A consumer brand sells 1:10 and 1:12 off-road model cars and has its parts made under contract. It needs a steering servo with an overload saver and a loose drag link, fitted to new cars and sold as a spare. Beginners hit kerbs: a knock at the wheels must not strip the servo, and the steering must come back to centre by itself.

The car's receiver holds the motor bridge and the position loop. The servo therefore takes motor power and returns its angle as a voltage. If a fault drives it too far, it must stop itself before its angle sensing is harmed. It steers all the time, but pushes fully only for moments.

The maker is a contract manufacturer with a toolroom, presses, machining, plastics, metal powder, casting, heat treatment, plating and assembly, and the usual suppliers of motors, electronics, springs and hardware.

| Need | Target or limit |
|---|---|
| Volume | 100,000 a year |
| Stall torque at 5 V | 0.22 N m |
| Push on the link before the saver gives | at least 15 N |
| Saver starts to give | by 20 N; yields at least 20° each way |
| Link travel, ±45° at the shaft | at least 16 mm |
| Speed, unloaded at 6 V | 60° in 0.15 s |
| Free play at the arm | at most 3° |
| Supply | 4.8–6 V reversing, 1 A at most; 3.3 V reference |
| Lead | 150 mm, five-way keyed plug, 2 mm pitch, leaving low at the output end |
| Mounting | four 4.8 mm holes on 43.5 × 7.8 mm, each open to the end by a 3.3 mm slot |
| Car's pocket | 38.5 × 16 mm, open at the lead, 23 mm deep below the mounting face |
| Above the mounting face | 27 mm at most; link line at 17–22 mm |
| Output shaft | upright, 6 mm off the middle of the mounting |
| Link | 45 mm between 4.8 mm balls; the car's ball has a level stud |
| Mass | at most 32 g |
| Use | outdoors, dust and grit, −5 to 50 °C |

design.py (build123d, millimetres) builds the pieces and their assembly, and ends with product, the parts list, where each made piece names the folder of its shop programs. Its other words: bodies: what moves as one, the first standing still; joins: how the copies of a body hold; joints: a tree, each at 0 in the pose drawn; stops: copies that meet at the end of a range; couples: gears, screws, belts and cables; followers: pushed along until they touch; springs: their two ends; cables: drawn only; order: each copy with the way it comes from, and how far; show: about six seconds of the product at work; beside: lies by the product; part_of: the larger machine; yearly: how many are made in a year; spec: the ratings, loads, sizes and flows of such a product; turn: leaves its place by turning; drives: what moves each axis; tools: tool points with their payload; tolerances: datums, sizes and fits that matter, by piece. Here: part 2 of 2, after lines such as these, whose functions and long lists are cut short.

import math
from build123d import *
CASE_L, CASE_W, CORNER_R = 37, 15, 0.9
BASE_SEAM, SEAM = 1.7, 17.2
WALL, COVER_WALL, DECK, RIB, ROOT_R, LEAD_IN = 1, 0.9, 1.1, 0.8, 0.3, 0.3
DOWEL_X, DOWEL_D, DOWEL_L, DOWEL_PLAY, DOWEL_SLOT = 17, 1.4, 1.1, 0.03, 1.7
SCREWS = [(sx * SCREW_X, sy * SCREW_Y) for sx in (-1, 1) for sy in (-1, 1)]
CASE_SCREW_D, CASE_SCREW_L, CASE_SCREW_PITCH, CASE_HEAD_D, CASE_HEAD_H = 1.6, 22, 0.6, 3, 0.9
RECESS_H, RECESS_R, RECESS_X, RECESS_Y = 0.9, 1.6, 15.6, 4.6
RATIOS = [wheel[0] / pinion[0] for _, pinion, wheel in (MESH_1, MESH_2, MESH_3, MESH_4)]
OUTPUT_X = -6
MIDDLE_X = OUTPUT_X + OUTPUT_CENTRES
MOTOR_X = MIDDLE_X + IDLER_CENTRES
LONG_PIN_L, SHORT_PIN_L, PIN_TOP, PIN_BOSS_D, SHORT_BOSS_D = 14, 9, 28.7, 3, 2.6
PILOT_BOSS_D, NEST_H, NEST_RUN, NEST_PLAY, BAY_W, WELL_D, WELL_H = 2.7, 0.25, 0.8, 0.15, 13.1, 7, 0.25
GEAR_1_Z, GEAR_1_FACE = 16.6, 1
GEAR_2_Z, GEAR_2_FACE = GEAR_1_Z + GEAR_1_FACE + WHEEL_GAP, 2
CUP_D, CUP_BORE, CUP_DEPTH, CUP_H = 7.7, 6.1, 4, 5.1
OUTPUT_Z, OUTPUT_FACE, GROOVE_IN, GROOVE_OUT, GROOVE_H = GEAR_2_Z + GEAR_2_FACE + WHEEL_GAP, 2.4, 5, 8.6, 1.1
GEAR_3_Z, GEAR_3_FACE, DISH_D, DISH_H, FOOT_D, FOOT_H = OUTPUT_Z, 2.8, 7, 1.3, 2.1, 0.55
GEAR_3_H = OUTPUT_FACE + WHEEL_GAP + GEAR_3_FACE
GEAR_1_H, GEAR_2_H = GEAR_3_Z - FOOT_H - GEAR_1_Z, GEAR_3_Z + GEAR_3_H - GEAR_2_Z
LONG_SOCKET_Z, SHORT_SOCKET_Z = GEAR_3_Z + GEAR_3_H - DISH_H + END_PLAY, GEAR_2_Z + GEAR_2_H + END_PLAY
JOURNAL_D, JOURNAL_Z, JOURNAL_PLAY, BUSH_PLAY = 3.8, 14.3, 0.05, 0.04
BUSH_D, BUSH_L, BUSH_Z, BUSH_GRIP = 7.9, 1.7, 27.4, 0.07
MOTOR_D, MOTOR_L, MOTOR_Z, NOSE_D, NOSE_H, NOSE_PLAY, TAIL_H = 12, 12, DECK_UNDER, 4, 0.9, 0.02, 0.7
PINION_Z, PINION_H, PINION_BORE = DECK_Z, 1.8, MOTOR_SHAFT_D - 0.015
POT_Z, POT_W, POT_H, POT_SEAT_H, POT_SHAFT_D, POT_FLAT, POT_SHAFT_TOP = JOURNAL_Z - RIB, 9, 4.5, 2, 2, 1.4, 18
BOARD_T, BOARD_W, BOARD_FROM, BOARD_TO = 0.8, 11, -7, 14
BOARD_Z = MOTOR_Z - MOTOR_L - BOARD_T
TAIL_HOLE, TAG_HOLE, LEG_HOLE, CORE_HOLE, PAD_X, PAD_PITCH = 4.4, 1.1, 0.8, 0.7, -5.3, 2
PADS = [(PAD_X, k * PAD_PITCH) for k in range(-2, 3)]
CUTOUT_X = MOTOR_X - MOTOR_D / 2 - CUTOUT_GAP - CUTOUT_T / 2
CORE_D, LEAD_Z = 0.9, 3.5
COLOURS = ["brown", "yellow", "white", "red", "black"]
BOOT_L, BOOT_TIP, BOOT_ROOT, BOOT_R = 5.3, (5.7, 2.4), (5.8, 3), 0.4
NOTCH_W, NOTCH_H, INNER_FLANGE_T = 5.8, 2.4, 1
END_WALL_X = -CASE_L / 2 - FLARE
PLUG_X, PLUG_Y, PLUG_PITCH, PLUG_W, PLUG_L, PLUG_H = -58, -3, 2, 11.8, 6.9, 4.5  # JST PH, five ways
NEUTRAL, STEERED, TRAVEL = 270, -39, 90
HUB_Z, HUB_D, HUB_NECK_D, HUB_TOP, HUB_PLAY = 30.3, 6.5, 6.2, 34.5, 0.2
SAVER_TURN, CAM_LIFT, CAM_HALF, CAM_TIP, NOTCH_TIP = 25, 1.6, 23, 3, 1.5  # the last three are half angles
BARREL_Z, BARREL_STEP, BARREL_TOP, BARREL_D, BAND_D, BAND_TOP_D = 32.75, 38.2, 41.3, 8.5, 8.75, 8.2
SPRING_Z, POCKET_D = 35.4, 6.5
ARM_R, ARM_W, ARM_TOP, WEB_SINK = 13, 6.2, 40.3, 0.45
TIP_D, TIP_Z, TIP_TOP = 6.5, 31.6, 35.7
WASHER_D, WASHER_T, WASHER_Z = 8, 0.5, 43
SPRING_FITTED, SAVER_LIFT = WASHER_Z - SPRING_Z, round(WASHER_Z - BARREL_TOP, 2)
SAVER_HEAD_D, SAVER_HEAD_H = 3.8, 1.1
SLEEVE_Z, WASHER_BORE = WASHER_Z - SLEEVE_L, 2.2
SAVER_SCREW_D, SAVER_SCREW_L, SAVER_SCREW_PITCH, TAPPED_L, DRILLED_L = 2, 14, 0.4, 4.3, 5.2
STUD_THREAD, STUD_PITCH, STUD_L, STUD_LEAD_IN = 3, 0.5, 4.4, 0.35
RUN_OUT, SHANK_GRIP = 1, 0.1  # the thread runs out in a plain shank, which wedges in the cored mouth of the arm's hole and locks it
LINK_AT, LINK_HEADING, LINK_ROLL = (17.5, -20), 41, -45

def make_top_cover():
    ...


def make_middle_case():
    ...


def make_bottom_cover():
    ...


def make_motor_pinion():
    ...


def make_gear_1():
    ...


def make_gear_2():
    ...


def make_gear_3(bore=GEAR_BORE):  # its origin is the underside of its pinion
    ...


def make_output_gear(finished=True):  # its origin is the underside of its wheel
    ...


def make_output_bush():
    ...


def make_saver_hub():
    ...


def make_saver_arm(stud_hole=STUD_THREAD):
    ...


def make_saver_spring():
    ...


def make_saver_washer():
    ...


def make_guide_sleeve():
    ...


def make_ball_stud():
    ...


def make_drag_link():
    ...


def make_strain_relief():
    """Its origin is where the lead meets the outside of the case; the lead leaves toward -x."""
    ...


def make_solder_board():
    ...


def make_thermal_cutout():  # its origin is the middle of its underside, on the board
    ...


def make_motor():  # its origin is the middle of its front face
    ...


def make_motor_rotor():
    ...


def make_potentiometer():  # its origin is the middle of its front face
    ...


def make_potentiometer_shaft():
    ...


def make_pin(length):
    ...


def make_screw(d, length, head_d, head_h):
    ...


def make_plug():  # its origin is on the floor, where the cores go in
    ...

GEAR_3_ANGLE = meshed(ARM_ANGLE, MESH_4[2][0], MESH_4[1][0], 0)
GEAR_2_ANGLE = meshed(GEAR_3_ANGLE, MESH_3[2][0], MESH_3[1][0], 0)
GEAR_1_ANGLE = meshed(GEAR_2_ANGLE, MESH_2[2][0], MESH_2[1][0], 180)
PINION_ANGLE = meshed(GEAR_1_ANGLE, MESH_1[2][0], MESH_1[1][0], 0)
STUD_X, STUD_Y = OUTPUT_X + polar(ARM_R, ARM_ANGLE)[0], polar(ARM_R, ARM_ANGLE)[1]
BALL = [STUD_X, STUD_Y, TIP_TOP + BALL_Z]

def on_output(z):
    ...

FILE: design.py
if __name__ == "__main__":
    case_screw = make_screw(CASE_SCREW_D, CASE_SCREW_L, CASE_HEAD_D, CASE_HEAD_H)
    saver_screw = make_screw(SAVER_SCREW_D, SAVER_SCREW_L, SAVER_HEAD_D, SAVER_HEAD_H)
    drag_link = make_drag_link()
    rolled = Rotation(LINK_ROLL, 0, 0)
    link_place = Location((*LINK_AT, -(rolled * drag_link).bounding_box().min.Z), (0, 0, LINK_HEADING)) * rolled
    assembly = Compound(children=[
        Location() * make_middle_case(),  # Middle case-1
        Location() * make_top_cover(),  # Top cover-1
        Location() * make_bottom_cover(),  # Bottom cover-1
        *[Location((x, y, RECESS_H), (180, 0, 0)) * case_screw for x, y in SCREWS],  # Case screw
        Location((MOTOR_X, 0, MOTOR_Z)) * make_motor(),  # Motor-1
        Location((MOTOR_X, 0, MOTOR_Z)) * make_motor_rotor(),  # Motor rotor-1
        Location((MOTOR_X, 0, PINION_Z), (0, 0, PINION_ANGLE)) * make_motor_pinion(),  # Motor pinion-1
        Location((MIDDLE_X, 0, PIN_TOP)) * make_pin(LONG_PIN_L),  # Long gear pin-1
        Location((MOTOR_X, 0, PIN_TOP)) * make_pin(SHORT_PIN_L),  # Short gear pin-1
        Location((MIDDLE_X, 0, GEAR_1_Z), (0, 0, GEAR_1_ANGLE)) * make_gear_1(),  # First gear-1
        Location((MOTOR_X, 0, GEAR_2_Z), (0, 0, GEAR_2_ANGLE)) * make_gear_2(),  # Second gear-1
        Location((MIDDLE_X, 0, GEAR_3_Z), (0, 0, GEAR_3_ANGLE)) * make_gear_3(),  # Third gear-1
        on_output(OUTPUT_Z) * make_output_gear(),  # Output gear-1
        Location((OUTPUT_X, 0, BUSH_Z)) * make_output_bush(),  # Output bush-1
        Location((OUTPUT_X, 0, POT_Z)) * make_potentiometer(),  # Potentiometer-1
        on_output(POT_Z) * make_potentiometer_shaft(),  # Potentiometer shaft-1
        Location((0, 0, BOARD_Z)) * make_solder_board(),  # Solder board-1
        Location((CUTOUT_X, 0, BOARD_Z + BOARD_T)) * make_thermal_cutout(),  # Thermal cut-out-1
        Location((END_WALL_X, 0, LEAD_Z)) * make_strain_relief(),  # Strain relief-1
        Location((PLUG_X, PLUG_Y, 0)) * make_plug(),  # Plug-1
        on_output(HUB_Z) * make_saver_hub(),  # Saver hub-1
        on_output(SLEEVE_Z) * make_guide_sleeve(),  # Guide sleeve-1
        on_output(BARREL_Z) * make_saver_arm(),  # Saver arm-1
        on_output(SPRING_Z) * make_saver_spring(),  # Saver spring-1
        on_output(WASHER_Z) * make_saver_washer(),  # Saver washer-1
        Location((OUTPUT_X, 0, WASHER_Z + WASHER_T), (0, 0, 10)) * saver_screw,  # Saver screw-1
        Location((STUD_X, STUD_Y, TIP_TOP)) * make_ball_stud(),  # Ball stud-1
        link_place * drag_link,  # Drag link-1
    ])


def core(k):
    """One core of the lead, from its contact in the plug to its pad on the board."""
    y, ahead = (k - 2) * CORE_D, [1, 0, 0]
    points = [([PLUG_X - 1.5, PLUG_Y + (k - 2) * PLUG_PITCH, (PLUG_H - 1) / 2], ahead), ([PLUG_X + 1, PLUG_Y + (k - 2) * PLUG_PITCH, (PLUG_H - 1) / 2], ahead),
              ([-43, y - 1.8, CORE_D / 2 + 0.1], [1, 0.12, 0]), ([-33, y - 0.6, 1.3], [1, 0.08, 0.22]), ([-26.5, y - 0.1, LEAD_Z - 0.5], [1, 0.06, 0.3]), ([END_WALL_X - BOOT_L, y, LEAD_Z], ahead),
              ([END_WALL_X + WALL + INNER_FLANGE_T, y, LEAD_Z], ahead), ([PAD_X - 3.2, (y + PADS[k][1]) / 2, 7.4], [1, 0.1 * (k - 2), 0]), ([*PADS[k], BOARD_Z + BOARD_T], [0, 0, -1])]
    return {"d": CORE_D, "finish": f"{COLOURS[k]} plastic", "through": [["case", at, way] for at, way in points]}


def screw_thread(d, pitch, length):
    """With a negative pitch the screw forms its own thread."""
    return [{"male": True, "d": d, "pitch": pitch, "from": [0, 0, 0], "to": [0, 0, -length]}]


def hinge(name, x, z):
    return {"name": name, "type": "hinge", "on": "case", "moves": name, "at": [x, 0, z], "axis": [0, 0, 1]}


def gear_limits(size, seat_z, top_z, radius, *wheel_faces):
    """An idler's bore, and the heights of its thrust face and wheel over the face that it stands on."""
    bore = [0, 0, (seat_z + top_z) / 2]
    return {"general": "ISO 2768-mK", "datums": [[0, radius, seat_z], bore],
            "features": [{"at": bore, "size": size}, *({"at": at, "place": GEAR_PLACE} for at in ([0, radius, top_z], *wheel_faces))]}


MOTOR = "brushed DC motor 12 x 12 mm, 6 V 0.9 A, 18000 rpm, 1.9 mNm"  # speed running free, current and torque at stall
POT = "rotary potentiometer 9 mm, 5 kohm linear, 220 degrees, plastic shaft"
STALL = 0.22  # N m at 5 V: 2.2 kgf cm
POSITION, DOWEL_POSITION, PLACE, GEAR_PLACE = 0.13, 0.14, 0.065, 0.06  # what the seats, the dowels and the thrust faces of case and gears are moulded to
RUNNING, SEATED = [-0.025, 0.04], [-0.05, 0.035]  # limits of the moulded gears' bores, and of the pins' seats and the dowels
SEAM_FACE = [0, CASE_W / 2 - 0.4, SEAM]
ABOVE, BELOW = [0, 0, 1], [0, 0, -1]
CASE_SCREWS = [f"Case screw-{k + 1}" for k in range(len(SCREWS))]

product = {
    "name": "RC car steering servo with saver and drag link",
    "yearly": 100000,
    "pieces": {
        "Top cover": {"folder": "top_cover", "material": "PA6-GF30", "finish": "#222222 plastic"},
        "Middle case": {"folder": "middle_case", "material": "PA6-GF30", "finish": "#222222 plastic"},
        "Bottom cover": {"folder": "bottom_cover", "material": "PA6-GF30", "finish": "#222222 plastic"},
        "Motor pinion": {"folder": "motor_pinion", "material": "brass C360", "finish": "brass"},
        "First gear": {"folder": "gear_1", "material": "acetal (POM)", "finish": "white plastic"},
        "Second gear": {"folder": "gear_2", "material": "PA6-GF30", "finish": "white plastic"},
        "Third gear": {"folder": "gear_3", "material": "alloy steel 42CrMo4", "finish": "blackened steel"},
        "Output gear": {"folder": "output_gear", "material": "alloy steel 42CrMo4", "finish": "blackened steel",
                        "threads": [{"male": False, "d": SAVER_SCREW_D, "pitch": SAVER_SCREW_PITCH, "from": [0, 0, SLEEVE_Z - OUTPUT_Z], "to": [0, 0, SLEEVE_Z - OUTPUT_Z - TAPPED_L]}]},
        "Output bush": {"folder": "output_bush", "material": "sintered bronze", "finish": "bronze"},
        "Solder board": {"folder": "solder_board", "material": "FR4", "finish": "green plastic"},
        "Strain relief": {"folder": "strain_relief", "material": "TPE", "finish": "black rubber"},
        "Saver hub": {"folder": "saver_hub", "material": "acetal (POM)", "finish": "white plastic"},
        "Saver arm": {"folder": "saver_arm", "material": "PA6", "finish": "white plastic",
                      "threads": [{"male": False, "d": STUD_THREAD, "pitch": STUD_PITCH, "from": [ARM_R, 0, TIP_TOP - RUN_OUT - BARREL_Z], "to": [ARM_R, 0, TIP_Z - BARREL_Z]}]},
        "Saver spring": {"folder": "saver_spring", "material": "spring steel", "finish": "nickel"},
        "Saver washer": {"folder": "saver_washer", "material": "steel DC01", "finish": "zinc steel"},
        "Ball stud": {"folder": "ball_stud", "material": "free-cutting steel 11SMnPb30", "finish": "nickel",
                      "threads": [{"male": True, "d": STUD_THREAD, "pitch": STUD_PITCH, "from": [0, 0, -RUN_OUT], "to": [0, 0, -STUD_L]}]},
        "Drag link": {"folder": "drag_link", "material": "PA6", "finish": "#262626 plastic"},
        "Motor": {"bought": MOTOR, "material": "steel", "finish": "zinc steel", "grams": 6.9},
        "Motor rotor": {"bought": MOTOR, "material": "steel", "finish": "steel", "grams": 0.1},
        "Potentiometer": {"bought": POT, "finish": "black plastic", "grams": 1.2},
        "Potentiometer shaft": {"bought": POT, "material": "acetal (POM)", "finish": "black plastic", "grams": 0.05},
        "Thermal cut-out": {"bought": "miniature bimetal thermal cut-out, 85 C, self-resetting, 5.8 x 3 x 1.1 mm, tabs cropped to legs", "finish": "black plastic", "grams": 0.06},
        "Long gear pin": {"bought": "hardened ground steel pin 1.2 x 14", "material": "bearing steel 100Cr6", "finish": "steel", "grams": 0.12},
        "Short gear pin": {"bought": "hardened ground steel pin 1.2 x 9", "material": "bearing steel 100Cr6", "finish": "steel", "grams": 0.08},
        "Guide sleeve": {"bought": "round spacer 3 x 2.1 x 10, stainless steel", "material": "stainless steel 303", "finish": "steel", "grams": 0.28},
        "Case screw": {"bought": "thread-forming screw 1.6 x 22, cross recessed low pan head", "material": "steel", "finish": "blackened steel", "grams": 0.35,
                       "threads": screw_thread(CASE_SCREW_D, -CASE_SCREW_PITCH, CASE_SCREW_L)},
        "Saver screw": {"bought": "screw M2 x 14, cross recessed low pan head, thread lock patch", "material": "steel", "finish": "blackened steel", "grams": 0.4,
                        "threads": screw_thread(SAVER_SCREW_D, SAVER_SCREW_PITCH, SAVER_SCREW_L)},
        "Plug": {"bought": "JST PH 5-way keyed plug with crimp contacts, 2 A", "material": "PA6", "finish": "white plastic", "grams": 0.4},
    },
    "bodies": {
        "case": ["Middle case-1"],
        "output": ["Output gear-1", "Potentiometer shaft-1", "Saver hub-1", "Guide sleeve-1", "Saver spring-1", "Saver washer-1", "Saver screw-1"],
        "saver": ["Saver arm-1", "Ball stud-1"],
        "third gear": ["Third gear-1"],
        "second gear": ["Second gear-1"],
        "first gear": ["First gear-1"],
        "rotor": ["Motor rotor-1", "Motor pinion-1"],
    },
    "joins": [
        ["Output bush-1", "Top cover-1", "press"], ["Saver hub-1", "Output gear-1", "press"],
        ["Motor pinion-1", "Motor rotor-1", "press"], ["Motor-1", "Middle case-1", "glue"], ["Potentiometer-1", "Middle case-1", "glue"],
        ["Solder board-1", "Motor-1", "solder"], ["Solder board-1", "Potentiometer-1", "solder"],
        ["Thermal cut-out-1", "Solder board-1", "solder"],
    ],
    "joints": [
        {**hinge("output", OUTPUT_X, BUSH_Z), "range": [-TRAVEL - STEERED, TRAVEL - STEERED]},
        {"name": "saver", "type": "turn-slide", "on": "output", "moves": "saver", "at": [OUTPUT_X, 0, BARREL_Z], "axis": ABOVE,
         "range": {"turn": [-SAVER_TURN, SAVER_TURN], "slide": [0, SAVER_LIFT]}},
        hinge("third gear", MIDDLE_X, GEAR_3_Z),
        hinge("second gear", MOTOR_X, GEAR_2_Z + CUP_DEPTH),
        hinge("first gear", MIDDLE_X, GEAR_1_Z),
        hinge("rotor", MOTOR_X, MOTOR_Z),
    ],
    "stops": [*({"joint": "output", "at": side * TRAVEL - STEERED, "between": ["Output gear-1", "Top cover-1"]} for side in (-1, 1)),
              *({"joint": "saver.turn", "at": side * SAVER_TURN, "between": ["Saver arm-1", "Saver hub-1"]} for side in (-1, 1)),
              {"joint": "saver.slide", "at": SAVER_LIFT, "between": ["Saver arm-1", "Saver washer-1"]}],
    "couples": [
        {"follows": "third gear", "drive": "output", "ratio": -RATIOS[3], "between": ["Third gear-1", "Output gear-1"]},
        {"follows": "second gear", "drive": "third gear", "ratio": -RATIOS[2], "between": ["Second gear-1", "Third gear-1"]},
        {"follows": "first gear", "drive": "second gear", "ratio": -RATIOS[1], "between": ["First gear-1", "Second gear-1"]},
        {"follows": "rotor", "drive": "first gear", "ratio": -RATIOS[0], "between": ["Motor pinion-1", "First gear-1"]},
    ],
    "followers": [{"joint": "saver.slide", "between": ["Saver arm-1", "Saver hub-1"], "toward": -1}],
    "springs": [{"copy": "Saver spring-1", "from": ["saver", [OUTPUT_X, 0, SPRING_Z]], "to": ["output", [OUTPUT_X, 0, WASHER_Z]]}],
    # Such servos are rated by their stall torque, here at 5 V, with the peak at 6 V
    "drives": [{"joint": "output", "by": ["Motor-1", "Motor rotor-1"], "rated": STALL, "peak": 0.25, "speed": 400, "brake": False}],
    # It carries no weight: the load is the link's sideways push at stall, where the saver begins to give
    "tools": [{"on": "Ball stud-1", "at": BALL, "payload_kg": 1.7}],
    # Supply, both rails from the car's receiver through the plug; switching the car off stops the drive:
    #   motor rail, 4.8 to 6 V from a reversing bridge, 0.9 A at stall: red and black cores, board with the thermal cut-out in the red line, motor tags
    #   reference rail, 3.3 V, 0.7 mA: white (plus) and brown (ground) cores, board, outer legs of the potentiometer
    #   feedback: wiper leg, board, yellow core, the receiver's analogue input
    # The lead is about 150 mm long, and is drawn short
    "cables": [core(k) for k in range(len(COLOURS))],
    "order": [
        {"put": ["Middle case-1"]},
        {"group": "motor", "steps": [{"put": ["Motor-1", "Motor rotor-1"]}, {"put": ["Motor pinion-1"], "from": ABOVE, "travel": 4}]},
        {"put": ["@motor"], "from": BELOW, "travel": 20},
        {"put": ["Potentiometer-1", "Potentiometer shaft-1"], "from": BELOW, "travel": 20},
        # the lead comes made up from the bench: threaded through the strain relief, soldered to the board and crimped into the plug; the cut-out is soldered on there too, and gets its paste
        {"group": "lead", "steps": [{"put": ["Solder board-1", "Strain relief-1", "Plug-1"]}, {"put": ["Thermal cut-out-1"], "from": ABOVE, "travel": 6}]},
        {"put": ["@lead"], "from": BELOW, "travel": 6},
        {"put": ["First gear-1"], "path": [[0, 0, NEST_H + 0.1], [-NEST_RUN, 0, 0], [0, 0, 8]]},
        {"put": ["Long gear pin-1", "Short gear pin-1"], "from": ABOVE, "travel": 10},
        {"put": ["Second gear-1"], "from": ABOVE, "travel": 12},
        {"put": ["Output gear-1"], "from": ABOVE, "travel": 16},
        {"put": ["Third gear-1"], "from": ABOVE, "travel": 16},
        # the bush is soaked in oil before it is pressed in
        {"group": "cover", "steps": [{"put": ["Top cover-1"]}, {"put": ["Output bush-1"], "from": BELOW, "travel": 14}]},
        {"put": ["@cover"], "from": ABOVE, "travel": 20},
        {"put": ["Bottom cover-1"], "from": BELOW, "travel": 4},
        {"put": CASE_SCREWS, "from": BELOW, "travel": 25},
        {"put": ["Saver hub-1"], "from": ABOVE, "travel": 6},
        {"put": ["Guide sleeve-1"], "from": ABOVE, "travel": 6},
        {"group": "arm", "steps": [{"put": ["Saver arm-1"]}, {"put": ["Ball stud-1"], "from": ABOVE, "travel": 12}]},
        {"put": ["@arm"], "from": ABOVE, "travel": 14},
        {"put": ["Saver spring-1"], "from": ABOVE, "travel": 12},
        {"put": ["Saver washer-1"], "from": ABOVE, "travel": 4},
        {"put": ["Saver screw-1"], "from": ABOVE, "travel": 18},
        {"put": ["Drag link-1"], "from": ABOVE, "travel": 10},
    ],
    "show": [
        {"move": {"output": -STEERED}, "seconds": 0.7},
        {"move": {"output": 60 - STEERED}, "seconds": 1},
        {"move": {"output": -45 - STEERED}, "seconds": 1.5},
        {"move": {"output": -STEERED}, "seconds": 0.8},
        {"move": {"saver.turn": 22}, "seconds": 0.6},
        {"move": {"saver.turn": -22}, "seconds": 0.8},
        {"move": {"saver.turn": 0}, "seconds": 0.4},
        {"move": {"output": 0}, "seconds": 0.6},
    ],
    "part_of": "radio-controlled model car",
    "beside": ["Drag link-1"],
    "spec": {"grams": 26, "volts": 6, "watts": 5.4, "use": "vehicle, outdoor", "celsius": [-5, 50], "loads": [{"joint": "output", "newton_metres": STALL}]},
    # The middle pin is an axis of every mesh, so all seats are measured from it; the moulds' steel is corrected to these sizes after the first shots.
    "tolerances": {
        "Middle case": {"general": "ISO 2768-mK", "datums": [SEAM_FACE, [MIDDLE_X, 0, PIN_TOP - LONG_PIN_L + 1], [MOTOR_X, 0, PIN_TOP - SHORT_PIN_L + 1]],
                        "features": [{"at": [MIDDLE_X, 0, PIN_TOP - LONG_PIN_L + 1], "size": SEATED},
                                     {"at": [MOTOR_X, 0, PIN_TOP - SHORT_PIN_L + 1], "size": SEATED, "position": POSITION},
                                     {"at": [MOTOR_X, (NOSE_D + NOSE_PLAY) / 2, MOTOR_Z + 0.6], "size": [-0.02, 0.06], "position": POSITION},
                                     {"at": [OUTPUT_X, (JOURNAL_D + JOURNAL_PLAY) / 2, JOURNAL_Z + 1], "size": [-0.04, 0.045], "position": POSITION},
                                     *({"at": [x, 0, SEAM - DOWEL_L / 2], "size": SEATED, "position": DOWEL_POSITION} for x in (-DOWEL_X, DOWEL_X + DOWEL_SLOT / 2)),
                                     *({"at": at, "place": PLACE} for at in ([MIDDLE_X, 1, GEAR_1_Z + NEST_H], [MOTOR_X, 1.2, GEAR_2_Z + CUP_DEPTH], [OUTPUT_X, 1.5, JOURNAL_Z]))]},
        "Top cover": {"general": "ISO 2768-mK", "datums": [SEAM_FACE, [MIDDLE_X, 0, PIN_TOP - 0.5], [MOTOR_X, 0, PIN_TOP - 0.5]],
                      "features": [{"at": [MIDDLE_X, 0, PIN_TOP - 0.5], "size": SEATED},
                                   {"at": [MOTOR_X, 0, PIN_TOP - 0.5], "size": SEATED, "position": POSITION},
                                   {"at": [OUTPUT_X, (BUSH_D - BUSH_GRIP) / 2, BUSH_Z + 1], "size": [-0.045, 0.045], "position": POSITION},
                                   *({"at": [side * DOWEL_X, DOWEL_D / 2, SEAM - 0.4], "size": SEATED, "position": DOWEL_POSITION} for side in (-1, 1)),
                                   *({"at": at, "place": PLACE} for at in ([MIDDLE_X, 1.1, LONG_SOCKET_Z], [MOTOR_X, 1.1, SHORT_SOCKET_Z], [OUTPUT_X, 3.3, BUSH_Z + BUSH_L]))]},
        "First gear": gear_limits(RUNNING, NEST_H, GEAR_1_H, 0.9, [0, 4, GEAR_1_FACE]),
        "Second gear": gear_limits(RUNNING, CUP_DEPTH, GEAR_2_H, 1.1, [0, 4.8, 0], [0, 4.8, GEAR_2_FACE]),
        "Third gear": gear_limits([-0.01, 0.01], -FOOT_H, GEAR_3_H - DISH_H, 0.9, [0, 4.2, GEAR_3_H - GEAR_3_FACE], [0, 4.2, GEAR_3_H]),
    },
}
